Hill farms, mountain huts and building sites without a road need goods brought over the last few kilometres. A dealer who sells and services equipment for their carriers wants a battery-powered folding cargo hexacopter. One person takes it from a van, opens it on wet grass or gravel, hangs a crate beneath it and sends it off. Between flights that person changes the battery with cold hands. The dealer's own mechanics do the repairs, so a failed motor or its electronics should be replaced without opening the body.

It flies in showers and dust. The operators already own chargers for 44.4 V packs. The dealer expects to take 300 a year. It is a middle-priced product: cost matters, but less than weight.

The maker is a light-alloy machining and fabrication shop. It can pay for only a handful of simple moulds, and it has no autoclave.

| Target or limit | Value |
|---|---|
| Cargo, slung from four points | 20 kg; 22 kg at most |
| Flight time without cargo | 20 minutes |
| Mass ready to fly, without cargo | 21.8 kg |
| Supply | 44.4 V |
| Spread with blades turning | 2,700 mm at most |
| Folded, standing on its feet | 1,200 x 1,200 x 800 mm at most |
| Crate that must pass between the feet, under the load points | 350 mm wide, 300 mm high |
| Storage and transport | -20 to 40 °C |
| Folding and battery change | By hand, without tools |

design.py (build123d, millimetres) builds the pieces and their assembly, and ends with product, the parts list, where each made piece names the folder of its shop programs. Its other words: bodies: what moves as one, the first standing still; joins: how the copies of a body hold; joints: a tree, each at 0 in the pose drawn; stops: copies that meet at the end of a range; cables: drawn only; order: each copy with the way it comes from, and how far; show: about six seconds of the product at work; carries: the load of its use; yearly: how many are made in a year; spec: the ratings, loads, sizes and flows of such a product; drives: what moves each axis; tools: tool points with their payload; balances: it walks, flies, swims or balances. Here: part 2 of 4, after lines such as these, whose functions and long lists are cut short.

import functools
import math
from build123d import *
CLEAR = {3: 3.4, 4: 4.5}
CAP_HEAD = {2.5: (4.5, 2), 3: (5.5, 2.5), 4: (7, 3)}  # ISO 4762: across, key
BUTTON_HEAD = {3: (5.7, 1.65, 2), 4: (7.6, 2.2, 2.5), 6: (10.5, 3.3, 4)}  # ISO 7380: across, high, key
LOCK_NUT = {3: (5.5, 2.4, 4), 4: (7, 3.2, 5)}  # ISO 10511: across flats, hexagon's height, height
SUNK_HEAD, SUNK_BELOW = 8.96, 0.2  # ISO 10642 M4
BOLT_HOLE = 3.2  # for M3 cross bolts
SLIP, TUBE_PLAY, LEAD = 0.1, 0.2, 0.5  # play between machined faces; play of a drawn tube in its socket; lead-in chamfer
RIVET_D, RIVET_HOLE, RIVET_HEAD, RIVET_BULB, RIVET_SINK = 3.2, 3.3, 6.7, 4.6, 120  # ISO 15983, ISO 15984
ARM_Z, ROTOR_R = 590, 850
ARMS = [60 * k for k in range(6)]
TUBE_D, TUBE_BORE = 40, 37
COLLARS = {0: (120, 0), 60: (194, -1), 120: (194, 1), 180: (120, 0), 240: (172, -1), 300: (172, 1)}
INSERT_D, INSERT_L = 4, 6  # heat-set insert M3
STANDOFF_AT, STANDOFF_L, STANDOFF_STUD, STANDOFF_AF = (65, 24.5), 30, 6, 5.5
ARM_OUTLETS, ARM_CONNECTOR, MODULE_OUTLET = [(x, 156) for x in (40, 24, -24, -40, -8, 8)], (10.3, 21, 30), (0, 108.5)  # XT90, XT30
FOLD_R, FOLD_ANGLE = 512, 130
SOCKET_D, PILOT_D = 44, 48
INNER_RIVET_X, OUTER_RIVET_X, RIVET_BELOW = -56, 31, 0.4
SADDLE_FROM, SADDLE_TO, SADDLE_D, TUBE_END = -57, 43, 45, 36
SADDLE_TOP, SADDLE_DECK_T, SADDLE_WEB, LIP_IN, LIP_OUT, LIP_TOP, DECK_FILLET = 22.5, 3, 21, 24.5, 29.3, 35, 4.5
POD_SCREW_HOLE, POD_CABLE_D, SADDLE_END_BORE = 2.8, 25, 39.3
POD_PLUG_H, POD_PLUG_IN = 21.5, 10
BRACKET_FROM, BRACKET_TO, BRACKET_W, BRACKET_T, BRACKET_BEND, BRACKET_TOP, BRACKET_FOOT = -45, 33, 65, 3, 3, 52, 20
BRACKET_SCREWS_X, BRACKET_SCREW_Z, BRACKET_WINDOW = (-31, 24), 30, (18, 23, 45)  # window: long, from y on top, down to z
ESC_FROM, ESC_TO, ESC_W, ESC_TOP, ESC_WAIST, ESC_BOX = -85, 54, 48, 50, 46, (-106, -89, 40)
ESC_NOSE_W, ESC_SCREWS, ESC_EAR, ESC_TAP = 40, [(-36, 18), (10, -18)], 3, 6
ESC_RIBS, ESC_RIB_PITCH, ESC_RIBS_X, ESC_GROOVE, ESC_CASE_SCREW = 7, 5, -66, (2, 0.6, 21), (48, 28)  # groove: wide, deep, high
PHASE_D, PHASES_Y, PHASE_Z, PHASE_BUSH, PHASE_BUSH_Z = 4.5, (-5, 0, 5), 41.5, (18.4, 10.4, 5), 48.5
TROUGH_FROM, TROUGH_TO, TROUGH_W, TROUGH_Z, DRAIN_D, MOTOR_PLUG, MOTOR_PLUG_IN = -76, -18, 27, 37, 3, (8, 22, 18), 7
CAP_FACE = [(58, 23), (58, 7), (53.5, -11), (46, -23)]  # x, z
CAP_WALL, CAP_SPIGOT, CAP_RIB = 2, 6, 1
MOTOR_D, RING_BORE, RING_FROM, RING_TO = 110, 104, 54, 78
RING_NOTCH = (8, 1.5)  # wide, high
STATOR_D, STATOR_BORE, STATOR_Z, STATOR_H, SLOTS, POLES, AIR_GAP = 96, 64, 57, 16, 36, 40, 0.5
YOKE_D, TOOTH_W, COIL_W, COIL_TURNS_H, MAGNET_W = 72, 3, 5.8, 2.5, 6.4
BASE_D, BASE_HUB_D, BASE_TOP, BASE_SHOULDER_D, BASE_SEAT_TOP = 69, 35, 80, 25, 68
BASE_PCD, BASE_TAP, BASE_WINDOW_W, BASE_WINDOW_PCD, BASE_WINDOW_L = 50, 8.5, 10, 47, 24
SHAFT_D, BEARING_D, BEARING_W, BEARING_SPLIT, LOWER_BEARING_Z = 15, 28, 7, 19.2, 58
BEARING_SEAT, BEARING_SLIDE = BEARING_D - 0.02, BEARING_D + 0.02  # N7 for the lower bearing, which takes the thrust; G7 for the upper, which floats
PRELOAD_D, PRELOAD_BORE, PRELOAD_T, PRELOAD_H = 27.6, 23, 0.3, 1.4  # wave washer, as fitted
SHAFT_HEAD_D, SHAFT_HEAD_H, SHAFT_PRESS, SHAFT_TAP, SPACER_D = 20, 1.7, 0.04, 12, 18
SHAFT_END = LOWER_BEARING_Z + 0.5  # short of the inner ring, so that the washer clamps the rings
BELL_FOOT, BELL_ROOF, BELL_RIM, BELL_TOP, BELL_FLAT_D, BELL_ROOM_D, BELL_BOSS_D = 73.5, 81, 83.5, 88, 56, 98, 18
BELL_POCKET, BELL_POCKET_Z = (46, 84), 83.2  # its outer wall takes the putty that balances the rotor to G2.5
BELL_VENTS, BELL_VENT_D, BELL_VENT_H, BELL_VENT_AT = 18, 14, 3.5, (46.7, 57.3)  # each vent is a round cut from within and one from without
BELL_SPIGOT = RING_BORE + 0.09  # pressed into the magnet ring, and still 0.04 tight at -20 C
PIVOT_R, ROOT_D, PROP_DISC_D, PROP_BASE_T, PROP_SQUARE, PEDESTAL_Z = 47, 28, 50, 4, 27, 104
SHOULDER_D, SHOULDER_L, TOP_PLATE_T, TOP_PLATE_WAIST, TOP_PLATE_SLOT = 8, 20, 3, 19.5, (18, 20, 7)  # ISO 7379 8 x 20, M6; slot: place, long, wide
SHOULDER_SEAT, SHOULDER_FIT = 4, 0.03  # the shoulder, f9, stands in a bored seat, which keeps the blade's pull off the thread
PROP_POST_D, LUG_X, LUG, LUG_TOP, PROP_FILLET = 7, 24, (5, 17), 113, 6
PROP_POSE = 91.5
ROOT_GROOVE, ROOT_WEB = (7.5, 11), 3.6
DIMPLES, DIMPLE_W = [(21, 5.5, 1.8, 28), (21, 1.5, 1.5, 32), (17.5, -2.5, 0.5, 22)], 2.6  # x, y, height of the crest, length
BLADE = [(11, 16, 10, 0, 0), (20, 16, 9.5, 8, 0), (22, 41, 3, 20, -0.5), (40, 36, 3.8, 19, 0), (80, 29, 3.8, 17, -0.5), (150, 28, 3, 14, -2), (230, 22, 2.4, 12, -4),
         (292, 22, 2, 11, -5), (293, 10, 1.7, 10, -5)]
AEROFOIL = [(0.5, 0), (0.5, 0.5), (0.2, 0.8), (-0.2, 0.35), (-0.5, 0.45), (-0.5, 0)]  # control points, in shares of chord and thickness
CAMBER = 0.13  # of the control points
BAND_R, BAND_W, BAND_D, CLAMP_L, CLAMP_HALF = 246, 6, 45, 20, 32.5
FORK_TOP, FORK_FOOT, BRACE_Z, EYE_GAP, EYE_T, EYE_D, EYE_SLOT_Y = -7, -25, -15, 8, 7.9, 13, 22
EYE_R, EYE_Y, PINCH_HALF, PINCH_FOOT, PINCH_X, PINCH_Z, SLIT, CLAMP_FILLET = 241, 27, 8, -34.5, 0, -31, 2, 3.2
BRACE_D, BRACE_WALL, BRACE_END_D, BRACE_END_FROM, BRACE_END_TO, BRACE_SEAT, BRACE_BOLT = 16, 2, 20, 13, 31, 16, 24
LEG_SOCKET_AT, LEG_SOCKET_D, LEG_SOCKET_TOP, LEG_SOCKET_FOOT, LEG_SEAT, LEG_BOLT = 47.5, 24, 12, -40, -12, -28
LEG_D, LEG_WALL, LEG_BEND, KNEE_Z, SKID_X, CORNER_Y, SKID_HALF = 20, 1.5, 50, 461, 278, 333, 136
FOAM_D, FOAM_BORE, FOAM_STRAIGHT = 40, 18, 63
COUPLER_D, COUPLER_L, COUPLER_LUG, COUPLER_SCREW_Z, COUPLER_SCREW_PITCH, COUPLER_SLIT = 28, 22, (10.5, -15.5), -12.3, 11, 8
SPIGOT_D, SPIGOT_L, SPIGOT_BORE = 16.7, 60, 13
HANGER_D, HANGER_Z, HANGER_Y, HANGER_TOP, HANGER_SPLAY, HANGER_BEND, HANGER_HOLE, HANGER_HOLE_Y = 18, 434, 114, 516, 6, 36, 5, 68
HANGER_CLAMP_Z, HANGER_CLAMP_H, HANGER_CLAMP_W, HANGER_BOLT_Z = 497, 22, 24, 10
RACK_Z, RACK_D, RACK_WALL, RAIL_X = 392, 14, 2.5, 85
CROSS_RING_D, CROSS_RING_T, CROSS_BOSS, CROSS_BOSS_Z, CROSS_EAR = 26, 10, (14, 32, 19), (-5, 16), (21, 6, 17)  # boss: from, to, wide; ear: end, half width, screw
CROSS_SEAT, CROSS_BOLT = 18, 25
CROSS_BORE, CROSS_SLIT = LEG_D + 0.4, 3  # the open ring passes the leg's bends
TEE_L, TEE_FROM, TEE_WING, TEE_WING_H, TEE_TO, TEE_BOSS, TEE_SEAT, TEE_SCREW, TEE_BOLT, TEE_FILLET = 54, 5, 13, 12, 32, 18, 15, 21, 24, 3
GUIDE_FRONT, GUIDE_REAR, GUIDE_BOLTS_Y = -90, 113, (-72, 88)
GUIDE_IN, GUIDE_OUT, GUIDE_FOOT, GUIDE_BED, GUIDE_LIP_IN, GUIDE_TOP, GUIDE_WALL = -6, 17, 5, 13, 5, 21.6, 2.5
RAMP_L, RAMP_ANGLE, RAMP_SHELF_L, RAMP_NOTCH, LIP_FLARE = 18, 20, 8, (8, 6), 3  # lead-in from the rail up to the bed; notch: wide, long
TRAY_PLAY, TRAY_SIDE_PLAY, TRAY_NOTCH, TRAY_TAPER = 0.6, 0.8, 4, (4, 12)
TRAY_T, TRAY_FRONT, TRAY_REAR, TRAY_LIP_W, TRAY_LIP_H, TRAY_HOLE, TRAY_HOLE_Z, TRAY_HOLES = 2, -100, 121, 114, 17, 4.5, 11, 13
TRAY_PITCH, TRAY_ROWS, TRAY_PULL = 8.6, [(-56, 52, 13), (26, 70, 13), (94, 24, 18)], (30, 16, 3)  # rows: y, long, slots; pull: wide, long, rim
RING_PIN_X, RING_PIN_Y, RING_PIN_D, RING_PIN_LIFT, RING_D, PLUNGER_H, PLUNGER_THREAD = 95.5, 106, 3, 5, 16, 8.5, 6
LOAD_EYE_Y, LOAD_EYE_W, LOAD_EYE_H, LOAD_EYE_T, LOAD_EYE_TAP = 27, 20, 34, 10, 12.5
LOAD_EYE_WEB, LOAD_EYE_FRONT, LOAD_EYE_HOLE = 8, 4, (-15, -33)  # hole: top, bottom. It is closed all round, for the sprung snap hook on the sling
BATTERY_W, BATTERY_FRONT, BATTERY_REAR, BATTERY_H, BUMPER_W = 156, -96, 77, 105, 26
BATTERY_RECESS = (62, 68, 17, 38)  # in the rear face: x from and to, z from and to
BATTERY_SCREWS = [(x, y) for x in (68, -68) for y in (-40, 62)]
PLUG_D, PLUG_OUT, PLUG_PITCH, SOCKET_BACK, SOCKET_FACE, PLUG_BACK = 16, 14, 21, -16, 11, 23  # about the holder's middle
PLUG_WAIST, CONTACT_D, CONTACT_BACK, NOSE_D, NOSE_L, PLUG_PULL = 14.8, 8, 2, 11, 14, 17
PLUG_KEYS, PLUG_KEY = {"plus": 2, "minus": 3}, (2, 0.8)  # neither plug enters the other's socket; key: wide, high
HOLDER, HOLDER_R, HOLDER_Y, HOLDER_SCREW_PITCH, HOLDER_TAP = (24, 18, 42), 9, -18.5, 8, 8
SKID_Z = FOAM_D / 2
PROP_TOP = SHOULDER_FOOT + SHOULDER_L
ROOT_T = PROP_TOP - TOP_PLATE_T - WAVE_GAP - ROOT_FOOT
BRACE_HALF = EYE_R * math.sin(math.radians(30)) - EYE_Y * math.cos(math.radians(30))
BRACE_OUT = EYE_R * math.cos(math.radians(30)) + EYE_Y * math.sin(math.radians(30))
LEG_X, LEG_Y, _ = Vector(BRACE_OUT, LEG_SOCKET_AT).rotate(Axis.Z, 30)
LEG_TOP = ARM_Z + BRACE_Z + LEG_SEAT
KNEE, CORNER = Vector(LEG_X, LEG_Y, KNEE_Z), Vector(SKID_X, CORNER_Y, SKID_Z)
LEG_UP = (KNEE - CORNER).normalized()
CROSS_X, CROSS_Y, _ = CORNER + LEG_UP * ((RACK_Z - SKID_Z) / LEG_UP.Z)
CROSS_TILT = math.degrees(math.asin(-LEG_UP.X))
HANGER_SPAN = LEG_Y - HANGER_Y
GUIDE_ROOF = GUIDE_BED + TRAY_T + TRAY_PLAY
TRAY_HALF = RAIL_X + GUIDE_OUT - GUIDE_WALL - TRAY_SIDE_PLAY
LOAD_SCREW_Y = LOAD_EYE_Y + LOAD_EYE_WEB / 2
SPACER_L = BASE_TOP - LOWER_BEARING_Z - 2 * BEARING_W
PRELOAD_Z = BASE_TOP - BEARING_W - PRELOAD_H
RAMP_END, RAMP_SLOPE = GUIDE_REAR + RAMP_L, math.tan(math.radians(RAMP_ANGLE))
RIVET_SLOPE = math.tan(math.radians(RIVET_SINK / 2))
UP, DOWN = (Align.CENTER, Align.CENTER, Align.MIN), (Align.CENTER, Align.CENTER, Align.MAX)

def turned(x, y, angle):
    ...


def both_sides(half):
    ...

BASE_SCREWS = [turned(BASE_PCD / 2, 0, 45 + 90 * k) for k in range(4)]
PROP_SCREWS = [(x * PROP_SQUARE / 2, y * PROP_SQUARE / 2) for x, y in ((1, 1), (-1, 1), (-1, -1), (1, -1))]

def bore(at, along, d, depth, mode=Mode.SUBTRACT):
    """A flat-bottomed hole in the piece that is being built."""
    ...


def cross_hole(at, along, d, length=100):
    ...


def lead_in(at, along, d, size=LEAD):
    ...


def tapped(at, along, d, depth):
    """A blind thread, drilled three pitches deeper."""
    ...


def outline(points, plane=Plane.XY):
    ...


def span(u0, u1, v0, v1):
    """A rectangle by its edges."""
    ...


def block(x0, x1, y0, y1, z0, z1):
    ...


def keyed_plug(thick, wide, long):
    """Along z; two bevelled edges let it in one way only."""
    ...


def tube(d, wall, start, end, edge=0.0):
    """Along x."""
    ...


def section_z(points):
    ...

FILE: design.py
def cap_form(wall=0.0):
    with BuildPart(mode=Mode.PRIVATE) as form:
        radius = (TUBE_D / 2 - wall) if wall else SADDLE_D / 2
        start = -CAP_SPIGOT - 1 if wall else 0
        add(Solid.make_cone(radius, radius - 0.5, 24, Plane.YZ.offset(start)))
        face = [(x - SADDLE_TO - 1.1 * wall, z) for x, z in CAP_FACE]
        with BuildSketch(Plane.XZ):
            add(outline([(-20, face[0][1]), (-20, face[-1][1]), *face[::-1]]))
            if not wall:  # a rib along each crease
                add([outline([(x - 3, z - 2), (x + CAP_RIB, z - 0.5), (x + CAP_RIB, z + 0.5), (x - 3, z + 2)]) for x, z in face[1:-1]])
        extrude(amount=SADDLE_D, both=True, mode=Mode.INTERSECT)
    return form.part


def make_pod_cap():
    with BuildPart() as cap:
        add(cap_form())
        add(Solid.make_cone(SADDLE_END_BORE / 2 - 0.05, SADDLE_END_BORE / 2 - 0.15, CAP_SPIGOT, Plane((0, 0, 0), z_dir=(-1, 0, 0))))
        add(cap_form(CAP_WALL), mode=Mode.SUBTRACT)
    return cap.part


def make_motor_bracket():
    half, (long, window_y, window_z) = BRACKET_W / 2, BRACKET_WINDOW
    with BuildPart() as bracket:
        with BuildSketch(Plane.YZ.offset(BRACKET_FROM)) as section:
            add(span(-half, half, BRACKET_FOOT, BRACKET_TOP))
            add(span(BRACKET_T - half, half - BRACKET_T, 0, BRACKET_TOP - BRACKET_T), mode=Mode.SUBTRACT)
            fillet(section.vertices().group_by(Axis.Y)[-2], BRACKET_BEND)
            fillet(section.vertices().group_by(Axis.Y)[-1], BRACKET_BEND + BRACKET_T)
        extrude(amount=BRACKET_TO - BRACKET_FROM)
        for s in (1, -1):
            add(block(-long / 2, long / 2, s * window_y, s * BRACKET_W, window_z, BRACKET_TOP), mode=Mode.SUBTRACT)
        with BuildSketch(Plane.XY.offset(BRACKET_TOP)):
            with Locations(*BASE_SCREWS):
                Circle(CLEAR[4] / 2)
            with Locations((BASE_WINDOW_PCD / 2, 0), (-BASE_WINDOW_PCD / 2, 0)):
                SlotOverall(long, BASE_WINDOW_W, rotation=90)
        extrude(amount=-BRACKET_T, mode=Mode.SUBTRACT)
        for x in BRACKET_SCREWS_X:
            cross_hole((x, 0, BRACKET_SCREW_Z), (0, 1, 0), CLEAR[4])
    return bracket.part


def make_phase_bush():
    """Oval tube, pushed into the bracket's slot."""
    with BuildPart() as bush:
        with BuildSketch():
            SlotOverall(*PHASE_BUSH[:2], rotation=90)
            offset(amount=-1, mode=Mode.SUBTRACT)
        extrude(amount=PHASE_BUSH[2])
    return bush.part


MOTOR_PLUG_AT = Pos(TROUGH_FROM - MOTOR_PLUG_IN, 0, PHASE_Z) * Rot(0, 90, 0)
POD_PLUG_AT = Pos(0, 0, SADDLE_TOP + POD_PLUG_IN - POD_PLUG_H)


def make_motor_plug():
    return keyed_plug(*MOTOR_PLUG)


def make_pod_plug():
    """It is drawn up out of the saddle, plugged in, and lowered with the speed controller."""
    return keyed_plug(*ARM_CONNECTOR[:2], POD_PLUG_H)


def make_speed_controller():
    box_from, box_to, box_w = ESC_BOX
    with BuildPart() as esc:
        add(block(ESC_FROM, BRACKET_TO + 9, -ESC_W / 2, ESC_W / 2, SADDLE_TOP, ESC_TOP))
        fillet(esc.edges().filter_by(Axis.Z), 2)
        add(block(BRACKET_TO, ESC_TO, -ESC_NOSE_W / 2, ESC_NOSE_W / 2, SADDLE_TOP + 0.5, ESC_TOP - 1))
        add(block(BRACKET_FROM - 1, BRACKET_TO + 1, -ESC_W, ESC_W, ESC_WAIST, ESC_TOP), mode=Mode.SUBTRACT)
        add([block(box_from, box_to, -box_w / 2, box_w / 2, SADDLE_TOP + 1.5, ESC_TOP), block(box_from - 1, ESC_FROM, -box_w / 2, box_w / 2, ESC_TOP - 3, ESC_TOP)])
        for x, y in ESC_SCREWS:
            cross_hole((x, y, SADDLE_TOP), (0, 0, 1), CLEAR[3])
            bore((x, y, SADDLE_TOP + ESC_EAR), (0, 0, 1), 7, ESC_TOP)
        with Locations((ESC_RIBS_X, 0, (SADDLE_TOP + ESC_TOP) / 2)), GridLocations(ESC_RIB_PITCH, ESC_W, ESC_RIBS, 2):  # cooling ribs
            Box(ESC_GROOVE[0], 2 * ESC_GROOVE[1], ESC_GROOVE[2], mode=Mode.SUBTRACT)
        add([Plane((ESC_CASE_SCREW[0], s * ESC_NOSE_W / 2, ESC_CASE_SCREW[1]), z_dir=(0, s, 0)).location * make_cap_screw(3, 8) for s in (1, -1)])
        add(block(TROUGH_FROM, TROUGH_TO, -TROUGH_W / 2, TROUGH_W / 2, TROUGH_Z, ESC_TOP), mode=Mode.SUBTRACT)  # the phase leads come out from under the motor here
        cross_hole((TROUGH_TO - DRAIN_D, 0, TROUGH_Z + 1), (0, 1, 0), DRAIN_D)
        add([MOTOR_PLUG_AT * make_motor_plug(), POD_PLUG_AT * make_pod_plug()], mode=Mode.SUBTRACT)  # sockets
    return esc.part


BASE_OUTSIDE = [(BASE_TOP, BASE_HUB_D), (BASE_SEAT_TOP, BASE_HUB_D), (BASE_SEAT_TOP, STATOR_BORE - 1), (BASE_SEAT_TOP - LEAD, STATOR_BORE - 0.04),
                (STATOR_Z, STATOR_BORE - 0.04), (STATOR_Z, BASE_D), (BRACKET_TOP, BASE_D)]
BASE_UPPER_SEAT = [(BASE_TOP, BEARING_D + 2 * LEAD), (BASE_TOP - LEAD, BEARING_SLIDE), (PRELOAD_Z, BEARING_SLIDE), (PRELOAD_Z, BASE_SHOULDER_D)]
BASE_LOWER_SEAT = [(BRACKET_TOP, BEARING_D + 2 * LEAD), (BRACKET_TOP + LEAD, BEARING_SEAT), (LOWER_BEARING_Z + BEARING_W, BEARING_SEAT), (LOWER_BEARING_Z + BEARING_W, BASE_SHOULDER_D)]


def make_motor_base():
    with BuildPart() as base:
        revolve(section_z(BASE_OUTSIDE + BASE_LOWER_SEAT + BASE_UPPER_SEAT[::-1]), Axis.Z)
        with BuildSketch(Plane.XY.offset(BRACKET_TOP)):  # for cooling air and the phase wires
            with PolarLocations(BASE_WINDOW_PCD / 2, 4):
                SlotOverall(BASE_WINDOW_L, BASE_WINDOW_W, rotation=90)
        extrude(amount=BASE_TOP - BRACKET_TOP, mode=Mode.SUBTRACT)
        for x, y in BASE_SCREWS:
            tapped((x, y, BRACKET_TOP), (0, 0, 1), 4, BASE_TAP)
    return base.part


def make_motor_stator():
    coil_from, coil_to = YOKE_D / 2 + 1, STATOR_D / 2 - 1.8
    with BuildPart() as stator:
        with BuildSketch(Plane.XY.offset(STATOR_Z)):
            Circle(STATOR_D / 2)
            Circle(STATOR_D / 2 - 1.2, mode=Mode.SUBTRACT)
            with PolarLocations(STATOR_D / 2, SLOTS, 180 / SLOTS):
                Rectangle(4, 2, mode=Mode.SUBTRACT)
            with PolarLocations((STATOR_D + YOKE_D) / 4 - 0.5, SLOTS):
                Rectangle((STATOR_D - YOKE_D) / 2, TOOTH_W)
            Circle(YOKE_D / 2)
            Circle(STATOR_BORE / 2, mode=Mode.SUBTRACT)
        extrude(amount=STATOR_H)
        chamfer(stator.edges().filter_by(GeomType.CIRCLE).filter_by(lambda e: abs(e.radius - STATOR_BORE / 2) < 0.01), LEAD)
        with Locations((0, 0, STATOR_Z + STATOR_H / 2)), PolarLocations((coil_from + coil_to) / 2, SLOTS):
            Box(coil_to - coil_from, COIL_W, STATOR_H + 2 * COIL_TURNS_H)
    return stator.part


def make_motor_rotor():
    face = STATOR_D / 2 + AIR_GAP
    with BuildPart() as rotor:
        revolve(section_z([(RING_FROM, RING_BORE), (RING_FROM, MOTOR_D - 2), (RING_FROM + 1, MOTOR_D), (RING_TO, MOTOR_D), (RING_TO, RING_BORE + 1), (RING_TO - LEAD, RING_BORE)]), Axis.Z)
        with BuildSketch(Plane.XY.offset(STATOR_Z)):
            with PolarLocations(face + 2, POLES):
                Rectangle(4, MAGNET_W)
        extrude(amount=STATOR_H)
        with Locations((0, 0, RING_FROM)), PolarLocations(MOTOR_D / 2, BELL_VENTS):
            Box(10, *RING_NOTCH, align=UP, mode=Mode.SUBTRACT)
    return rotor.part


def make_motor_bell():
    with BuildPart() as bell:
        revolve(section_z([(BELL_TOP, SHAFT_D + 1), (BELL_TOP, BELL_FLAT_D), (BELL_RIM, MOTOR_D), (RING_TO, MOTOR_D), (RING_TO, BELL_SPIGOT), (BELL_FOOT + LEAD, BELL_SPIGOT),
                           (BELL_FOOT, BELL_SPIGOT - LEAD), (BELL_FOOT, BELL_ROOM_D), (BELL_ROOF, BELL_ROOM_D), (BELL_ROOF, BELL_BOSS_D), (BASE_TOP, BELL_BOSS_D), (BASE_TOP, SHAFT_D),
                           (BELL_TOP - LEAD, SHAFT_D)]), Axis.Z)
        revolve(section_z([(BELL_ROOF, BELL_POCKET[0]), (BELL_ROOF, BELL_POCKET[1]), (BELL_POCKET_Z, BELL_POCKET[1]), (BELL_POCKET_Z, BELL_POCKET[0])]), Axis.Z, mode=Mode.SUBTRACT)
        for r in BELL_VENT_AT:
            with Locations((0, 0, BELL_ROOF)), PolarLocations(r, BELL_VENTS):
                Cylinder(BELL_VENT_D / 2, BELL_VENT_H, align=DOWN, mode=Mode.SUBTRACT)
        for x, y in PROP_SCREWS:
            cross_hole((x, y, BELL_TOP), (0, 0, 1), 4)
    return bell.part


SHAFT_OUTSIDE = [(SHAFT_END, SHAFT_D - 1), (SHAFT_END + LEAD, SHAFT_D), (BASE_TOP, SHAFT_D), (BASE_TOP + LEAD, SHAFT_D + SHAFT_PRESS), (BELL_TOP, SHAFT_D + SHAFT_PRESS),
                 (BELL_TOP, SHAFT_HEAD_D - SLIP), (BELL_TOP + SHAFT_HEAD_H, SHAFT_HEAD_D - SLIP)]


def make_motor_shaft():
    with BuildPart() as shaft:
        revolve(section_z([(SHAFT_END, 0), *SHAFT_OUTSIDE, (BELL_TOP + SHAFT_HEAD_H, 0)]), Axis.Z)
        tapped((0, 0, SHAFT_END), (0, 0, 1), 6, SHAFT_TAP)
    return shaft.part


def washer(outside, inside, thick, edge=0.0):
    with BuildPart() as part:
        Cylinder(outside / 2, thick, align=UP)
        Cylinder(inside / 2, thick, align=UP, mode=Mode.SUBTRACT)
        if edge:
            chamfer(part.edges().filter_by(GeomType.CIRCLE).group_by(SortBy.RADIUS)[-1], edge)
    return part.part


def make_bearing_spacer():
    return washer(SPACER_D, SHAFT_D + SLIP, SPACER_L)


def make_preload_washer():
    wave = (PRELOAD_H - PRELOAD_T) / 2
    rims = [Edge.make_spline([(*turned(d / 2, 0, a), wave + wave * math.cos(math.radians(3 * a))) for a in range(0, 360, 10)], periodic=True) for d in (PRELOAD_BORE, PRELOAD_D)]
    with BuildPart() as spring:
        extrude(Face.make_surface_from_curves(*rims), amount=PRELOAD_T, dir=(0, 0, 1))
    return spring.part


def make_bearing_inner_ring():
    return washer(BEARING_SPLIT, SHAFT_D, BEARING_W)


def make_bearing_outer_ring():
    return washer(BEARING_D, BEARING_SPLIT + 0.1, BEARING_W, 0.3)


# Propellers: the blades lie along x

def make_propeller_hub():
    base_top = BELL_TOP + PROP_BASE_T
    with BuildPart() as hub:
        with BuildSketch(Plane.XY.offset(BELL_TOP)) as base:
            SlotCenterToCenter(2 * PIVOT_R, ROOT_D)
            Circle(PROP_DISC_D / 2)
            fillet(base.vertices().filter_by(lambda v: 1 < abs(v.X) < PROP_DISC_D / 2), PROP_FILLET)
            with Locations(*PROP_SCREWS):
                Circle(CLEAR[4] / 2, mode=Mode.SUBTRACT)
        extrude(amount=PROP_BASE_T)
        with Locations((0, 0, base_top)):
            Cylinder(PROP_POST_D / 2, PROP_TOP - TOP_PLATE_T - base_top, align=UP)
            with PolarLocations(PIVOT_R, 2):
                Cylinder(ROOT_D / 2, PEDESTAL_Z - base_top, align=UP)
        with BuildSketch(Plane.XY.offset(base_top)):
            with PolarLocations(LUG_X, 2):
                SlotOverall(LUG[1], LUG[0], rotation=90)
        extrude(amount=LUG_TOP - base_top)
        for s in (1, -1):
            cross_hole((s * PIVOT_R, 0, PEDESTAL_Z), (0, 0, 1), 6)
            bore((s * PIVOT_R, 0, PEDESTAL_Z), (0, 0, -1), SHOULDER_D, SHOULDER_SEAT)
        bore((0, 0, BELL_TOP), (0, 0, 1), SHAFT_HEAD_D, SHAFT_HEAD_H + 0.3)  # pilot
        lead_in((0, 0, BELL_TOP), (0, 0, 1), SHAFT_HEAD_D)
    return hub.part


def make_top_plate():
    at, long, wide = TOP_PLATE_SLOT
    with BuildPart() as plate:
        with BuildSketch() as sketch:
            Rectangle(2 * PIVOT_R, TOP_PLATE_WAIST)
            with PolarLocations(PIVOT_R, 2):
                Circle(ROOT_D / 2 + 1)
            fillet(sketch.vertices().filter_by(lambda v: abs(v.X) < PIVOT_R - 1), PROP_FILLET)
            with PolarLocations(PIVOT_R, 2):
                Circle((SHOULDER_D + SLIP) / 2, mode=Mode.SUBTRACT)
            with PolarLocations(at, 2):
                SlotOverall(long, wide, mode=Mode.SUBTRACT)
        extrude(amount=TOP_PLATE_T)
    return plate.part


def blade_point(row, along, up, hand):
    """A point of a section, by its shares of chord and thickness. Hand 1 leads with +y and turns counter-clockwise."""
    x, chord, thick, pitch, z = row
    y, rise = turned(along * chord, 0, pitch)
    return Vector(x, hand * y, z + rise + (up * thick + CAMBER * chord * (1 - 4 * along * along) * min(pitch / 10, 1)) / math.cos(math.radians(pitch)))


def blade_side(row, hand, side):
    """The upper or lower curve of a section, from the leading edge; the two meet on the mould's parting line."""
    return [blade_point(row, along, side * up, hand) for along, up in AEROFOIL]


def faired(sections):
    """A solid faired along control sections; each lists the control points of its curves."""
    ends = [Face(Wire([Edge.make_bezier(*curve) for curve in section])) for section in (sections[0], sections[-1])]
    return Solid(Shell([*ends, *(Face.make_bezier_surface(list(net)) for net in zip(*sections))])).fix()


def blade_root():
    """The eye, cored by a groove in each face."""
    (inner, outer), eye, face, web, lean = ROOT_GROOVE, SHOULDER_D / 2 + SLIP, ROOT_T / 2, ROOT_WEB / 2, 0.15
    half = [(ROOT_D / 2 - lean, face), (outer, face), (outer - lean, web), (inner + lean, web), (inner, face), (eye, face)]
    return Solid.revolve(outline([(ROOT_D / 2, 0), *half, *((r, -z) for r, z in half[::-1])], Plane.XZ).face(), 360, Axis.Z).rotate(Axis.Z, 90)


def blade_dimples(hand):
    """Three lens-shaped hollows under the thick neck, so that it moulds without a void. They leave 3 mm above them and run out at both ends."""
    dimples = []
    for x, y, crest, long in DIMPLES:
        with BuildPart(mode=Mode.PRIVATE) as lens:
            with BuildSketch(Plane.YZ):
                Ellipse(DIMPLE_W / 2, long / 2)
                add(span(-DIMPLE_W, DIMPLE_W, 0, long), mode=Mode.SUBTRACT)
            revolve(axis=Axis.Y)
        dimples.append(Pos(x, hand * y, crest - long / 2) * lens.part.solid())
    return dimples


def blade(hand):
    with BuildPart() as part:
        add(blade_root())
        add(faired([[blade_side(row, hand, 1), blade_side(row, hand, -1)] for row in BLADE]))
        add(blade_dimples(hand), mode=Mode.SUBTRACT)
    return part.part


def make_blade_ccw():
    return blade(1)


def make_blade_cw():
    return blade(-1)


def make_shoulder_screw():
    with BuildPart() as screw:
        revolve(section_z([(-11, 0), (-11, 4.8), (-10.4, 6), (-2.6, 6), (-2.6, 4.6), (0, 4.6), (0, SHOULDER_D - SHOULDER_FIT), (SHOULDER_L, SHOULDER_D - SHOULDER_FIT), (SHOULDER_L, 13),
                           (SHOULDER_L + 5, 13), (SHOULDER_L + 5.5, 12), (SHOULDER_L + 5.5, 0)]), Axis.Z)
        add(hex_key(4, SHOULDER_L + 5.5, 3.3), mode=Mode.SUBTRACT)
    return screw.part


# Arm clamps and braces

def make_arm_clamp():
    """x = 0 is the band's inner face."""
    with BuildPart() as clamp:
        with BuildSketch(Plane.YZ.offset(BAND_W)) as section:
            add(outline(both_sides([(PINCH_HALF, PINCH_FOOT), (PINCH_HALF, FORK_FOOT), (CLAMP_HALF, FORK_FOOT), (CLAMP_HALF, FORK_TOP)])))
            Circle(BAND_D / 2)
            fillet(section.vertices().filter_by(lambda v: abs(v.X) < CLAMP_HALF - 1 and FORK_FOOT - 1 < v.Y < FORK_TOP + 1), CLAMP_FILLET)
            with Locations((EYE_SLOT_Y + 10, BRACE_Z), (-EYE_SLOT_Y - 10, BRACE_Z)):
                SlotCenterToCenter(20, EYE_GAP, mode=Mode.SUBTRACT)
            Circle(TUBE_D / 2, mode=Mode.SUBTRACT)
            add(span(-SLIT / 2, SLIT / 2, PINCH_FOOT, 0), mode=Mode.SUBTRACT)
        extrude(amount=-CLAMP_L)
        lead_in((BAND_W, 0, 0), (-1, 0, 0), TUBE_D)
        add(block(-CLAMP_L, 0, -BAND_D, BAND_D, FORK_TOP, BAND_D), mode=Mode.SUBTRACT)
        bore((PINCH_X, 0, PINCH_Z), (0, 1, 0), CLEAR[3], CLAMP_HALF)
        bore((PINCH_X, 0, PINCH_Z), (0, -1, 0), 3, CLAMP_HALF)
        for s in (1, -1):
            bore((EYE_R - BAND_R, s * EYE_Y, BRACE_Z), (0, 0, 1), 4 + 2 * SLIP, 10)
            bore((EYE_R - BAND_R, s * EYE_Y, BRACE_Z), (0, 0, -1), 4, 12)
    return clamp.part


def make_brace_end():
    """The eye is at the origin; the socket opens toward +x."""
    with BuildPart() as end:
        with BuildSketch():
            Circle(EYE_D / 2)
            add([span(0, BRACE_END_FROM, 0, EYE_D / 2), span(BRACE_END_FROM, BRACE_END_TO, 0, BRACE_END_D / 2)])
            add(span(-EYE_D, EYE_D, -EYE_D, 0), mode=Mode.SUBTRACT)
        revolve(axis=Axis.X)
        bore((BRACE_SEAT, 0, 0), (1, 0, 0), BRACE_D + TUBE_PLAY, BRACE_END_TO)
        for s in (1, -1):
            add(block(-EYE_D, BRACE_END_FROM, -EYE_D, EYE_D, s * EYE_T / 2, s * EYE_D), mode=Mode.SUBTRACT)
        cross_hole((0, 0, 0), (0, 0, 1), 4 + 2 * SLIP)
        cross_hole((BRACE_BOLT, 0, 0), (0, 1, 0), BOLT_HOLE)
    return end.part


def make_brace():
    with BuildPart() as brace:
        add(tube(BRACE_D, BRACE_WALL, BRACE_SEAT - BRACE_HALF, BRACE_HALF - BRACE_SEAT, LEAD))
        for x in (BRACE_BOLT - BRACE_HALF, LEG_SOCKET_AT, BRACE_HALF - BRACE_BOLT):
            cross_hole((x, 0, 0), (0, 1, 0), BOLT_HOLE)
    return brace.part


def make_leg_socket():
    """The brace passes along x through the origin."""
    with BuildPart() as socket:
        revolve(section_z([(LEG_SOCKET_TOP, 0), (LEG_SOCKET_TOP, LEG_SOCKET_D - 4), (LEG_SOCKET_TOP - 2, LEG_SOCKET_D), (LEG_SOCKET_FOOT, LEG_SOCKET_D),
                           (LEG_SOCKET_FOOT, LEG_D + TUBE_PLAY + 2 * LEAD), (LEG_SOCKET_FOOT + LEAD, LEG_D + TUBE_PLAY), (LEG_SEAT, LEG_D + TUBE_PLAY), (LEG_SEAT, 0)]), Axis.Z)
        cross_hole((0, 0, 0), (1, 0, 0), BRACE_D + TUBE_PLAY)
        for z in (0, LEG_BOLT):
            cross_hole((0, 0, z), (0, 1, 0), BOLT_HOLE)
    return socket.part


# Landing gear

def bent(points, radius, d, wall):
    with BuildPart() as part:
        with BuildLine() as path:
            FilletPolyline(*points, radius=radius)
        with BuildSketch(Plane(points[0], z_dir=points[1] - points[0])):
            Circle(d / 2)
            Circle(d / 2 - wall, mode=Mode.SUBTRACT)
        sweep(path=path.wire())
    return part.part

def leg_path(hand):
    """From the top, which is the origin, to the skid. Hand 1 is the rear leg at +x."""
    top = Vector(LEG_X, LEG_Y, LEG_TOP)
    return [Vector(p.X - top.X, hand * (p.Y - top.Y), p.Z - top.Z) for p in (top, KNEE, CORNER, Vector(SKID_X, SKID_HALF, SKID_Z))]


def leg_holes(hand):
    return [((0, 0, LEG_BOLT - LEG_SEAT), (*turned(1, 0, 30 * hand), 0)), ((0, 0, HANGER_CLAMP_Z + HANGER_BOLT_Z - LEG_TOP), (1, 0, 0))]


def leg(hand):
    with BuildPart() as part:
        add(bent(leg_path(hand), LEG_BEND, LEG_D, LEG_WALL))
        for at, along in leg_holes(hand):
            cross_hole(at, along, BOLT_HOLE, 30)
    return part.part


def make_right_hand_leg():
    return leg(1)


def make_left_hand_leg():
    return leg(-1)


def make_foam_sleeve():
    """The bend's corner is the origin, and the skid runs along x."""
    angle = LEG_UP.get_angle(Vector(0, -1, 0))
    reach = LEG_BEND / math.tan(math.radians(angle / 2)) + FOAM_STRAIGHT
    return bent([Vector(reach, 0), Vector(0, 0), Vector(turned(reach, 0, angle))], LEG_BEND, FOAM_D, (FOAM_D - FOAM_BORE) / 2)


def make_skid():
    return tube(LEG_D, LEG_WALL, -SKID_HALF, SKID_HALF)


def make_skid_spigot():
    return tube(SPIGOT_D, (SPIGOT_D - SPIGOT_BORE) / 2, -SPIGOT_L / 2, SPIGOT_L / 2)


def coupler_section():
    with BuildSketch(mode=Mode.PRIVATE) as section:
        Circle(COUPLER_D / 2)
        add(span(-COUPLER_LUG[0], COUPLER_LUG[0], COUPLER_LUG[1], 0))
        Circle(LEG_D / 2, mode=Mode.SUBTRACT)
        add(span(-COUPLER_SLIT / 2, COUPLER_SLIT / 2, COUPLER_LUG[1], 0), mode=Mode.SUBTRACT)
    return section.sketch


def make_skid_coupler():
    with BuildPart() as coupler:
        extrude(Plane.YZ * coupler_section(), amount=COUPLER_L / 2, both=True)
        for s in (1, -1):
            bore((s * COUPLER_SCREW_PITCH / 2, 0, COUPLER_SCREW_Z), (0, 1, 0), CLEAR[3], COUPLER_D)
            bore((s * COUPLER_SCREW_PITCH / 2, 0, COUPLER_SCREW_Z), (0, -1, 0), 3, COUPLER_D)
    return coupler.part


def hanger_path():
    """In the y-z plane; the middle of the level run is the origin."""
    slope = math.tan(math.radians(HANGER_SPLAY))
    half = [(HANGER_Y + (HANGER_TOP - HANGER_CLAMP_Z) * slope, HANGER_TOP - HANGER_Z), (HANGER_Y - (HANGER_CLAMP_Z - HANGER_Z) * slope, 0)]
    return [Vector(0, y, z) for y, z in both_sides(half)]


HANGER_BOLT_Y = HANGER_Y + HANGER_BOLT_Z * math.tan(math.radians(HANGER_SPLAY))
HANGER_SEAT, HANGER_DOWN = hanger_path()[0] + Vector(0, -LEG_Y, HANGER_Z - HANGER_CLAMP_Z), Vector(0, 0, -1).rotate(Axis.X, -HANGER_SPLAY)


def make_hanger():
    with BuildPart() as hanger:
        add(bent(hanger_path(), HANGER_BEND, HANGER_D, LEG_WALL))
        chamfer([end.outer_wire().edge() for end in hanger.faces().filter_by(GeomType.PLANE)], LEAD)
        for s in (1, -1):
            cross_hole((0, s * HANGER_BOLT_Y, HANGER_CLAMP_Z + HANGER_BOLT_Z - HANGER_Z), (1, 0, 0), BOLT_HOLE)
            cross_hole((0, s * HANGER_HOLE_Y, 0), (0, 0, 1), HANGER_HOLE, 30)
    return hanger.part


def make_hanger_clamp():
    """The leg stands on the z axis, and the hanger's end lies toward -y."""
    with BuildPart() as clamp:
        with BuildSketch():
            with Locations((0, -HANGER_SPAN / 2)):
                SlotCenterToCenter(HANGER_SPAN, HANGER_CLAMP_W, rotation=90)
            Circle((LEG_D + TUBE_PLAY) / 2, mode=Mode.SUBTRACT)
        extrude(amount=HANGER_CLAMP_H)
        lead_in((0, 0, 0), (0, 0, 1), LEG_D + TUBE_PLAY)
        bore(HANGER_SEAT, HANGER_DOWN, HANGER_D + TUBE_PLAY, 30)
        for y in (0, HANGER_BOLT_Y - LEG_Y):
            cross_hole((0, y, HANGER_BOLT_Z), (1, 0, 0), BOLT_HOLE)
        for s in (1, -1):
            tapped((-HANGER_CLAMP_W / 2, HOLDER_Y + s * HOLDER_SCREW_PITCH / 2, HANGER_BOLT_Z), (1, 0, 0), 3, HOLDER_TAP)  # for the plug holder
    return clamp.part


def cross_tube_way():
    """In the cross clamp, whose z is the leg's axis."""
    return Vector(math.cos(math.radians(CROSS_TILT)), 0, math.sin(math.radians(CROSS_TILT)))


def make_cross_clamp():
    (boss_from, boss_to, boss_w), (ear_end, ear_half, screw) = CROSS_BOSS, CROSS_EAR
    middle = CROSS_BOSS_Z[0] + CROSS_RING_T / 2
    with BuildPart() as clamp:
        with BuildSketch(Plane.XY.offset(CROSS_BOSS_Z[0])) as plan:
            Circle(CROSS_RING_D / 2)
            add([span(0, boss_to, -boss_w / 2, boss_w / 2), span(-ear_end, 0, -ear_half, ear_half)])
            fillet(plan.vertices().filter_by(lambda v: abs(v.X) < CROSS_RING_D / 2), CLAMP_FILLET)
            Circle(CROSS_BORE / 2, mode=Mode.SUBTRACT)
            add(span(-ear_end, 0, -CROSS_SLIT / 2, CROSS_SLIT / 2), mode=Mode.SUBTRACT)
        extrude(amount=CROSS_RING_T)
        lead_in((0, 0, CROSS_BOSS_Z[0]), (0, 0, 1), CROSS_BORE)
        lead_in((0, 0, CROSS_BOSS_Z[0] + CROSS_RING_T), (0, 0, -1), CROSS_BORE)
        add(block(boss_from, boss_to, -boss_w / 2, boss_w / 2, *CROSS_BOSS_Z))
        bore(cross_tube_way() * CROSS_SEAT, cross_tube_way(), RACK_D + TUBE_PLAY, 30)
        cross_hole(cross_tube_way() * CROSS_BOLT, (0, 1, 0), BOLT_HOLE)
        bore((-screw, 0, middle), (0, 1, 0), CLEAR[3], 10)
        bore((-screw, 0, middle), (0, -1, 0), 3, 10)
    return clamp.part


def cross_clamp_place(sx, sy):
    up = Vector(sx * LEG_UP.X, sy * LEG_UP.Y, LEG_UP.Z)
    return Plane((sx * CROSS_X, sy * CROSS_Y, RACK_Z), x_dir=Vector(-sx, 0, 0) + up * LEG_UP.X, z_dir=up)


def cross_tube_holes():
    """Place along the tube, direction, diameter."""
    return [(s * (CROSS_X - CROSS_BOLT), tuple(cross_clamp_place(s, 1).y_dir), BOLT_HOLE) for s in (1, -1)] + [(s * RAIL_X + t * TEE_SCREW, (0, 1, 0), CLEAR[4]) for s in (1, -1) for t in (1, -1)]


def make_cross_tube():
    with BuildPart() as part:
        add(tube(RACK_D, RACK_WALL, CROSS_SEAT - CROSS_X, CROSS_X - CROSS_SEAT, 2 * LEAD))
        for x, along, d in cross_tube_holes():
            cross_hole((x, 0, 0), along, d)
    return part.part


def rail_holes():
    return [(s * (CROSS_Y - TEE_BOLT), (0, 1, 0), CLEAR[4]) for s in (1, -1)] + [(y, (0, 0, 1), CLEAR[4]) for y in (LOAD_SCREW_Y, -LOAD_SCREW_Y, *GUIDE_BOLTS_Y)]


def make_rail():
    with BuildPart() as part:
        add(tube(RACK_D, RACK_WALL, TEE_SEAT - CROSS_Y, CROSS_Y - TEE_SEAT))
        for x, along, d in rail_holes():
            cross_hole((x, 0, 0), along, d)
    return part.part


def tee_section():
    with BuildSketch(mode=Mode.PRIVATE) as section:
        add([span(TEE_FROM, TEE_WING, -TEE_WING_H / 2, TEE_WING_H / 2), span(TEE_WING, TEE_TO, -TEE_BOSS / 2, TEE_BOSS / 2)])
        Circle(RACK_D / 2, mode=Mode.SUBTRACT)
    return section.sketch


def make_rail_tee():
    """The cross tube lies on the x axis; the rail leaves along +y."""
    with BuildPart() as tee:
        extrude(Plane.YZ * tee_section(), amount=TEE_L / 2, both=True)
        with BuildSketch() as shoulders:
            add([span(s * TEE_BOSS / 2, s * TEE_L, TEE_WING, 2 * TEE_TO) for s in (1, -1)])
            fillet(shoulders.vertices(), TEE_FILLET)
        extrude(amount=TEE_BOSS, both=True, mode=Mode.SUBTRACT)
        bore((0, TEE_SEAT, 0), (0, 1, 0), RACK_D + TUBE_PLAY, TEE_TO)
        lead_in((0, TEE_TO, 0), (0, -1, 0), RACK_D + TUBE_PLAY)
        cross_hole((0, TEE_BOLT, 0), (1, 0, 0), CLEAR[4])
        for s in (1, -1):
            cross_hole((s * TEE_SCREW, 0, 0), (0, 1, 0), 4)
    return tee.part


def guide_section():
    """Round the rail's axis; +x is outboard."""
    with BuildSketch(mode=Mode.PRIVATE) as section:
        add(outline([(GUIDE_IN, GUIDE_FOOT), (-GUIDE_IN, GUIDE_FOOT), (-GUIDE_IN, GUIDE_BED - 4), (GUIDE_OUT, GUIDE_BED - 4), (GUIDE_OUT, GUIDE_TOP), (GUIDE_LIP_IN, GUIDE_TOP), (GUIDE_LIP_IN, GUIDE_ROOF),
                     (GUIDE_OUT - GUIDE_WALL, GUIDE_ROOF), (GUIDE_OUT - GUIDE_WALL, GUIDE_BED), (GUIDE_IN, GUIDE_BED)]))
        Circle(RACK_D / 2, mode=Mode.SUBTRACT)
    return section.sketch


def guide(side):
    section = guide_section() if side > 0 else guide_section().mirror(Plane.YZ)
    with BuildPart() as part:
        extrude(Plane.XZ.offset(-GUIDE_FRONT) * section, amount=RAMP_END - GUIDE_FRONT, dir=(0, 1, 0))
        mouth = [(GUIDE_REAR, GUIDE_BED), (RAMP_END, GUIDE_BED - RAMP_L * RAMP_SLOPE), (RAMP_END, GUIDE_TOP), (GUIDE_REAR, GUIDE_TOP),
                 (GUIDE_REAR, GUIDE_ROOF + LIP_FLARE), (GUIDE_REAR - LIP_FLARE, GUIDE_ROOF), (GUIDE_REAR, GUIDE_ROOF)]
        extrude(outline(mouth, Plane.YZ), amount=GUIDE_OUT, both=True, mode=Mode.SUBTRACT)  # ramp and flared lip
        with BuildSketch():  # where the ramp would run out to a knife edge
            add(span(-side * GUIDE_IN, side * 2 * GUIDE_OUT, GUIDE_REAR + RAMP_SHELF_L, RAMP_END + RAMP_L))
            fillet(vertices(), CLAMP_FILLET)
            with Locations((0, RAMP_END)):
                SlotOverall(2 * RAMP_NOTCH[1], RAMP_NOTCH[0], rotation=90)
        extrude(amount=GUIDE_TOP, mode=Mode.SUBTRACT)
        with Locations(*[(0, y, GUIDE_BED) for y in (LOAD_SCREW_Y, -LOAD_SCREW_Y, *GUIDE_BOLTS_Y)]):
            CounterSinkHole(CLEAR[4] / 2, SUNK_HEAD / 2 + SUNK_BELOW, counter_sink_angle=90)
        bore((side * (RING_PIN_X - RAIL_X), RING_PIN_Y, GUIDE_TOP), (0, 0, -1), 6, GUIDE_TOP)
    return part.part


def make_left_guide():
    return guide(1)


def make_right_guide():
    return guide(-1)


def tray_plan():
    """The tray's floor, as far as the lip's bend."""
    wide, long, rim_w = TRAY_PULL
    start = TRAY_FRONT + 2 * TRAY_T
    with BuildSketch(mode=Mode.PRIVATE) as plan:
        add(outline(both_sides([(TRAY_LIP_W / 2, start), (TRAY_LIP_W / 2, start + 3), (TRAY_HALF - TRAY_TAPER[0], start + 3), (TRAY_HALF, start + 3 + TRAY_TAPER[1]), (TRAY_HALF, GUIDE_REAR),
                                (RAIL_X + GUIDE_OUT, GUIDE_REAR), (RAIL_X + GUIDE_OUT, TRAY_REAR), (wide / 2, TRAY_REAR), (wide / 2, TRAY_REAR + long)])))
        fillet(plan.vertices().group_by(Axis.Y)[-1], 7)
        fillet(plan.vertices().filter_by(lambda v: abs(v.Y - TRAY_REAR) < 0.01), 3)
        with Locations((0, TRAY_REAR + long / 2 - rim_w)):
            RectangleRounded(wide - 2 * rim_w, long, 4, mode=Mode.SUBTRACT)
        for y, length, count in TRAY_ROWS:
            with Locations((0, y)), GridLocations(TRAY_PITCH, 0, count, 1):
                SlotOverall(length, TRAY_HOLE, rotation=90, mode=Mode.SUBTRACT)
        with Locations(*BATTERY_SCREWS):
            Circle(CLEAR[4] / 2, mode=Mode.SUBTRACT)
        with Locations((RING_PIN_X + 5, RING_PIN_Y), (-RING_PIN_X - 5, RING_PIN_Y)):
            SlotCenterToCenter(11, TRAY_NOTCH, mode=Mode.SUBTRACT)
    return plan.sketch


def make_battery_tray():
    with BuildPart() as tray:
        extrude(tray_plan(), amount=TRAY_T)
        with BuildSketch(Plane.YZ):
            with Locations((TRAY_FRONT + 2 * TRAY_T, 2 * TRAY_T)):
                Circle(2 * TRAY_T)
                Circle(TRAY_T, mode=Mode.SUBTRACT)
            add(span(TRAY_FRONT, TRAY_FRONT + 2 * TRAY_T, 0, 2 * TRAY_T), mode=Mode.INTERSECT)
            add(span(TRAY_FRONT, TRAY_FRONT + TRAY_T, 2 * TRAY_T, TRAY_LIP_H))
        extrude(amount=TRAY_LIP_W / 2, both=True)
        with BuildSketch(Plane.XZ.offset(-TRAY_FRONT)):
            with Locations((0, TRAY_HOLE_Z)), GridLocations(TRAY_PITCH, 0, TRAY_HOLES, 1):
                Circle(TRAY_HOLE / 2)
        extrude(amount=-TRAY_T, mode=Mode.SUBTRACT)
    return tray.part


def load_eye_side():
    """Seen along x; z = 0 is the rail's axis."""
    (upper, lower), front = LOAD_EYE_HOLE, LOAD_EYE_W - LOAD_EYE_FRONT
    with BuildSketch(mode=Mode.PRIVATE) as side:
        add(span(0, LOAD_EYE_W, -GUIDE_FOOT - LOAD_EYE_H, -GUIDE_FOOT - 1))
        fillet(side.vertices().group_by(Axis.Y)[0], 1.5)
        with Locations(((LOAD_EYE_WEB + front) / 2, (upper + lower) / 2)):
            RectangleRounded(front - LOAD_EYE_WEB, upper - lower, CLAMP_FILLET, mode=Mode.SUBTRACT)
    return side.sketch


def make_load_eye():
    with BuildPart() as eye:
        extrude(Plane.YZ * load_eye_side(), amount=LOAD_EYE_T / 2, both=True)
        cross_hole((0, 0, 0), (0, 1, 0), RACK_D)
        tapped((0, LOAD_EYE_WEB / 2, -GUIDE_FOOT - 1), (0, 0, -1), 4, LOAD_EYE_TAP)
    return eye.part


def make_ring_pin_body():
    """Its collar seats on z = 0."""
    with BuildPart() as body:
        with BuildSketch():
            RegularPolygon(3.5, 6, major_radius=False)
        extrude(amount=3)
        Cylinder(2.6, PLUNGER_H, align=UP)
        Cylinder(3, PLUNGER_THREAD, align=DOWN)
        Cylinder(RING_PIN_D / 2 + 0.03, 40, mode=Mode.SUBTRACT)
    return body.part


def make_ring_pin():
    with BuildPart() as pin:
        revolve(section_z([(GUIDE_BED - GUIDE_TOP - 1, 0), (GUIDE_BED - GUIDE_TOP - 1, RING_PIN_D), (PLUNGER_H, RING_PIN_D), (PLUNGER_H, 4.5), (PLUNGER_H + 3.5, 4.5), (PLUNGER_H + 3.5, 0)]), Axis.Z)
        with Locations((0, 0, PLUNGER_H + 1.6 + RING_D / 2)):
            Torus(RING_D / 2, 0.6, rotation=(90, 0, 0))
    return pin.part


def make_battery():
    half, long, middle = BATTERY_W / 2, BATTERY_REAR - BATTERY_FRONT, (BATTERY_REAR + BATTERY_FRONT) / 2
    with BuildPart() as pack:
        add(block(-half, half, BATTERY_FRONT, BATTERY_REAR, 0, BATTERY_H))
        chamfer(pack.edges().filter_by(Axis.X).group_by(Axis.Z)[-1].sort_by(Axis.Y)[0], 5)
        fillet(pack.edges().filter_by(Axis.Z), 3)
        with BuildSketch(Plane.YZ):  # the case lies back between its two end bumpers
            add(span(BATTERY_FRONT - 1, BATTERY_REAR - 12, -1, BATTERY_H + 1))
            add(outline([(BATTERY_FRONT + 1.5, 14), (BATTERY_FRONT + 55, 3), (BATTERY_REAR, 3), (BATTERY_REAR, BATTERY_H - 2), (BATTERY_FRONT + 26, BATTERY_H - 2), (BATTERY_FRONT + 1.5, BATTERY_H - 11)]), mode=Mode.SUBTRACT)
        extrude(amount=half - BUMPER_W, both=True, mode=Mode.SUBTRACT)
        for s in (1, -1):
            add([block(s * (half - BUMPER_W), s * half, BATTERY_FRONT, BATTERY_FRONT + 1.5, z, z + 2) for z in (26, 77, 89)], mode=Mode.SUBTRACT)
            add(block(s * BATTERY_RECESS[0], s * BATTERY_RECESS[1], BATTERY_REAR - 2, BATTERY_REAR, *BATTERY_RECESS[2:]), mode=Mode.SUBTRACT)
            with BuildSketch(Plane.YZ.offset(s * half)):  # side panels
                with Locations((middle, BATTERY_H / 2)):
                    RectangleRounded(long - 26, BATTERY_H - 30, 6)
                add(span(16, 19, 0, BATTERY_H), mode=Mode.SUBTRACT)
            extrude(amount=-s, mode=Mode.SUBTRACT)
            add([block(s * 56, s * 65, y, y + 22, BATTERY_H - 6, BATTERY_H + 13) for y in (BATTERY_FRONT + 4, BATTERY_REAR - 33)])
            bore((s * 60.5, BATTERY_FRONT + 10, BATTERY_H + 8.5), (0, 1, 0), 7, long - 30, Mode.ADD)
        bore((-60, BATTERY_FRONT + 20, BATTERY_H + 17), (1, 0, 0), 7, 120, Mode.ADD)  # carrying bar
        add([block(s * 52, s * 62, BATTERY_FRONT + 15, BATTERY_FRONT + 25, BATTERY_H - 4, BATTERY_H + 22) for s in (1, -1)])
        with BuildSketch(Plane.XZ.offset(-BATTERY_REAR)):  # pull handle
            add(outline(both_sides([(44, 14), (62, BATTERY_H - 8)])))
            add(outline(both_sides([(33, 28), (48, BATTERY_H - 7)])), mode=Mode.SUBTRACT)
        extrude(amount=-5)
        with BuildSketch(Plane.YZ) as cheek:
            add(outline([(BATTERY_REAR, 26), (BATTERY_REAR + 23, 46), (BATTERY_REAR + 27, 72), (BATTERY_REAR + 15, BATTERY_H - 4), (BATTERY_REAR, BATTERY_H - 4)]))
            with Locations((BATTERY_REAR + 12, 74)):
                SlotOverall(18, 9, rotation=90, mode=Mode.SUBTRACT)
        extrude(amount=45, both=True)
        extrude(outline(both_sides([(32, 20), (42, BATTERY_H - 14)]), Plane.XZ.offset(-BATTERY_REAR - 1)), amount=-30, mode=Mode.SUBTRACT)
        for x, y in BATTERY_SCREWS:
            bore((x, y, 0), (0, 0, 1), 4, 9)
    return pack.part


def holder_half(start, end):
    """x = 0 lies on the hanger clamp. The halves meet round the sockets' waists."""
    with BuildPart() as half:
        with BuildSketch(Plane.XZ) as face:
            add(span(-HOLDER[0], 0, -HOLDER[2] / 2, HOLDER[2] / 2))
            fillet(face.vertices().group_by(Axis.X)[0], HOLDER_R)
            with Locations((-PLUG_OUT, PLUG_PITCH / 2), (-PLUG_OUT, -PLUG_PITCH / 2)):
                Circle(PLUG_WAIST / 2, mode=Mode.SUBTRACT)
            add(span(-start, -end, -HOLDER[2], HOLDER[2]), mode=Mode.INTERSECT)
        extrude(amount=HOLDER[1] / 2, both=True)
        for s in (1, -1):
            cross_hole((0, s * HOLDER_SCREW_PITCH / 2, 0), (1, 0, 0), CLEAR[3])
    return half.part


def make_plug_holder():
    return holder_half(0, PLUG_OUT)


def make_holder_cap():
    return holder_half(PLUG_OUT, HOLDER[0])


def plug_nose(pole, play):
    """The section of a plug's keyed nose; with play, that of the room for it round the socket's pin."""
    with BuildSketch(Plane.XY.offset(SOCKET_FACE), mode=Mode.PRIVATE) as nose:
        Circle(NOSE_D / 2 + play)
        with PolarLocations(NOSE_D / 2, PLUG_KEYS[pole]):
            Rectangle(2 * (PLUG_KEY[1] + play), PLUG_KEY[0] + 2 * play)
        Circle(CONTACT_D / 2 - play / 4, mode=Mode.SUBTRACT)
    return nose.sketch


def make_main_socket(pole):
    """On the airframe; its pin stands back in the shroud."""
    half, waist = HOLDER[1] / 2 + SLIP, PLUG_WAIST - SLIP
    with BuildPart() as socket:
        revolve(section_z([(SOCKET_BACK, 0), (SOCKET_BACK, PLUG_D - 3), (SOCKET_BACK + 2, PLUG_D), (-half, PLUG_D), (-half, waist), (half, waist), (half, PLUG_D), (SOCKET_FACE, PLUG_D), (SOCKET_FACE, 0)]), Axis.Z)
        extrude(plug_nose(pole, SLIP), amount=-NOSE_L - 1, mode=Mode.SUBTRACT)
        bore((0, 0, SOCKET_FACE), (0, 0, -1), NOSE_D, CONTACT_BACK)
        lead_in((0, 0, SOCKET_FACE), (0, 0, -1), NOSE_D + 2 * SLIP)
    return socket.part


def make_main_plug(pole):
    """On the battery's lead. The live contact is a sleeve that begins 3 mm down the bore of the nylon nose, so no metal is bare."""
    with BuildPart() as plug:
        revolve(section_z([(SOCKET_FACE, 0), (SOCKET_FACE, PLUG_D), (PLUG_BACK - 1, PLUG_D), (PLUG_BACK, PLUG_D - 2.5), (PLUG_BACK, 0)]), Axis.Z)
        extrude(plug_nose(pole, 0), amount=-NOSE_L)
    return plug.part


# Standard fasteners

def hex_key(across, top, depth):
    return Solid.extrude(Face(Wire.make_polygon([(*turned(across / math.sqrt(3), 0, a), top) for a in ARMS])), (0, 0, -depth))


def screw(d, length, head, key):
    """head: its outline from the shank up."""
    with BuildPart() as part:
        revolve(section_z([(-length, 0), (-length, 0.77 * d), (0.12 * d - length, d), *head, (head[-1][0], 0)]), Axis.Z)
        add(hex_key(key, head[-1][0], 0.55 * (head[-1][0] - head[0][0])), mode=Mode.SUBTRACT)
    return part.part


@functools.cache
def make_cap_screw(d, length):
    across, key = CAP_HEAD[d]
    return screw(d, length, [(0, d), (0, across), (0.9 * d, across), (d, 0.9 * across)], key)


@functools.cache
def make_button_screw(d, length):
    across, high, key = BUTTON_HEAD[d]
    return screw(d, length, [(0, d), (0, across), (0.15 * high, across), (0.4 * high, 0.91 * across), (high, 0.47 * across)], key)


@functools.cache
def make_sunk_screw(length):
    return screw(4, length, [(2 - SUNK_HEAD / 2, 4), (0, SUNK_HEAD)], 2.5)


def make_tapping_screw():
    return screw(3, 8, [(0, 3), (0, 5.7), (1.4, 5.7), (2.5, 3.8)], 2)


@functools.cache
def make_lock_nut(d):
    across, hexagon, high = LOCK_NUT[d]
    with BuildPart() as nut:
        add(hex_key(across, hexagon, hexagon))
        Cylinder(0.47 * across, high, align=UP)
        Cylinder(d / 2, high, align=UP, mode=Mode.SUBTRACT)
    return nut.part


def make_nut(d):
    across, high, _ = LOCK_NUT[d]
    with BuildPart() as nut:
        add(hex_key(across, high, high))
        Cylinder(d / 2, high, align=UP, mode=Mode.SUBTRACT)
    return nut.part


@functools.cache
def make_dowel(d, length):
    with BuildPart() as pin:
        Cylinder(d / 2, length, align=UP)
        chamfer(pin.edges().filter_by(GeomType.CIRCLE), d / 10)
    return pin.part


def rivet(seat, head):
    """As set through a socket and its tube. seat: from the tube's axis; head: its outline from the shank up."""
    back = math.sqrt(TUBE_BORE ** 2 - RIVET_BULB ** 2) / 2 - seat
    with BuildPart() as part:
        revolve(section_z([(back - 4, 0), (back - 4, RIVET_D), (back - 1.5, RIVET_BULB), (back, RIVET_BULB), (back, RIVET_HOLE), *head, (-0.5, 2), (-0.5, 0)]), Axis.Z)
    return part.part


def make_dome_rivet():
    return rivet(SOCKET_D / 2, [(0, RIVET_HOLE), (0, RIVET_HEAD), (0.4, RIVET_HEAD), (0.85, 4.4), (1, 2)])


def make_sunk_rivet():
    return rivet(SOCKET_D / 2 - RIVET_BELOW, [((RIVET_HOLE - RIVET_HEAD) / 2 / RIVET_SLOPE, RIVET_HOLE), (0, RIVET_HEAD), (0, 2)])


def make_insert():
    with BuildPart() as insert:
        Cylinder(INSERT_D / 2, INSERT_L, align=DOWN)
        Cylinder(1.5, INSERT_L, align=DOWN, mode=Mode.SUBTRACT)
    return insert.part


def make_standoff():
    with BuildPart() as post:
        add(hex_key(STANDOFF_AF, STANDOFF_L, STANDOFF_L))
        Cylinder(1.5, STANDOFF_STUD, align=DOWN)
        bore((0, 0, STANDOFF_L), (0, 0, -1), 3, 8)
    return post.part


# Places

CENTRE = Pos(0, 0, ARM_Z)
ARM_AT = [CENTRE * Rot(0, 0, a) for a in ARMS]
FOLD_AT = [arm * Pos(FOLD_R, 0, 0) for arm in ARM_AT]
POD_AT = [arm * Pos(ROTOR_R, 0, 0) for arm in ARM_AT]
CLAMP_AT = [arm * Pos(BAND_R, 0, 0) for arm in ARM_AT]
PROP_AT = [pod * Rot(0, 0, PROP_POSE) for pod in POD_AT]
PIVOT_AT = [prop * Rot(0, 0, a) * Pos(PIVOT_R, 0, 0) for prop in PROP_AT for a in (0, 180)]
COLLAR_AT = [CENTRE * Rot(0, 0, a) * Plane((r, 0, 0), x_dir=(0, skew or 1, 0), z_dir=(1, 0, 0)).location for a, (r, skew) in COLLARS.items()]
CORNERS = [(1, 1), (1, -1), (-1, -1), (-1, 1)]
BRACE_WAYS = [Vector(sx * math.cos(math.radians(30)), sy * math.sin(math.radians(30))) for sx, sy in CORNERS]
BRACE_AT = [Plane(way * BRACE_OUT + Vector(0, 0, ARM_Z + BRACE_Z), x_dir=way.rotate(Axis.Z, 90 * sx * sy)).location for way, (sx, sy) in zip(BRACE_WAYS, CORNERS)]
FOAM_AT = [Plane((sx * SKID_X, sy * CORNER_Y, SKID_Z), x_dir=(0, -sy, 0), z_dir=Vector(0, -sy, 0).cross(Vector(sx * LEG_UP.X, sy * LEG_UP.Y, LEG_UP.Z))).location for sx, sy in CORNERS]
COUPLER_AT = [Pos(sx * SKID_X, sy * SKID_HALF, SKID_Z) * Rot(0, 0, 90 * sx) for sx, sy in CORNERS]
HANGER_CLAMP_AT = [Pos(sx * LEG_X, sy * LEG_Y, HANGER_CLAMP_Z) * Rot(0, 0, 90 - 90 * sy) for sx, sy in CORNERS]
CROSS_CLAMP_AT = [cross_clamp_place(sx, sy).location for sx, sy in CORNERS]
TEE_AT = [Pos(sx * RAIL_X, sy * CROSS_Y, RACK_Z) * Rot(0, 0, 90 + 90 * sy) for sx, sy in CORNERS]
RAIL_AT = [Pos(s * RAIL_X, 0, RACK_Z) for s in (1, -1)]
RING_PIN_AT = [Pos(s * RING_PIN_X, RING_PIN_Y, RACK_Z + GUIDE_TOP) for s in (1, -1)]
HOLDER_AT = HANGER_CLAMP_AT[3] * Pos(-HANGER_CLAMP_W / 2, HOLDER_Y, HANGER_BOLT_Z)
PLUG_AT = [HOLDER_AT * Pos(-PLUG_OUT, 0, s * PLUG_PITCH / 2) * Rot(-90, 0, 0) for s in (1, -1)]
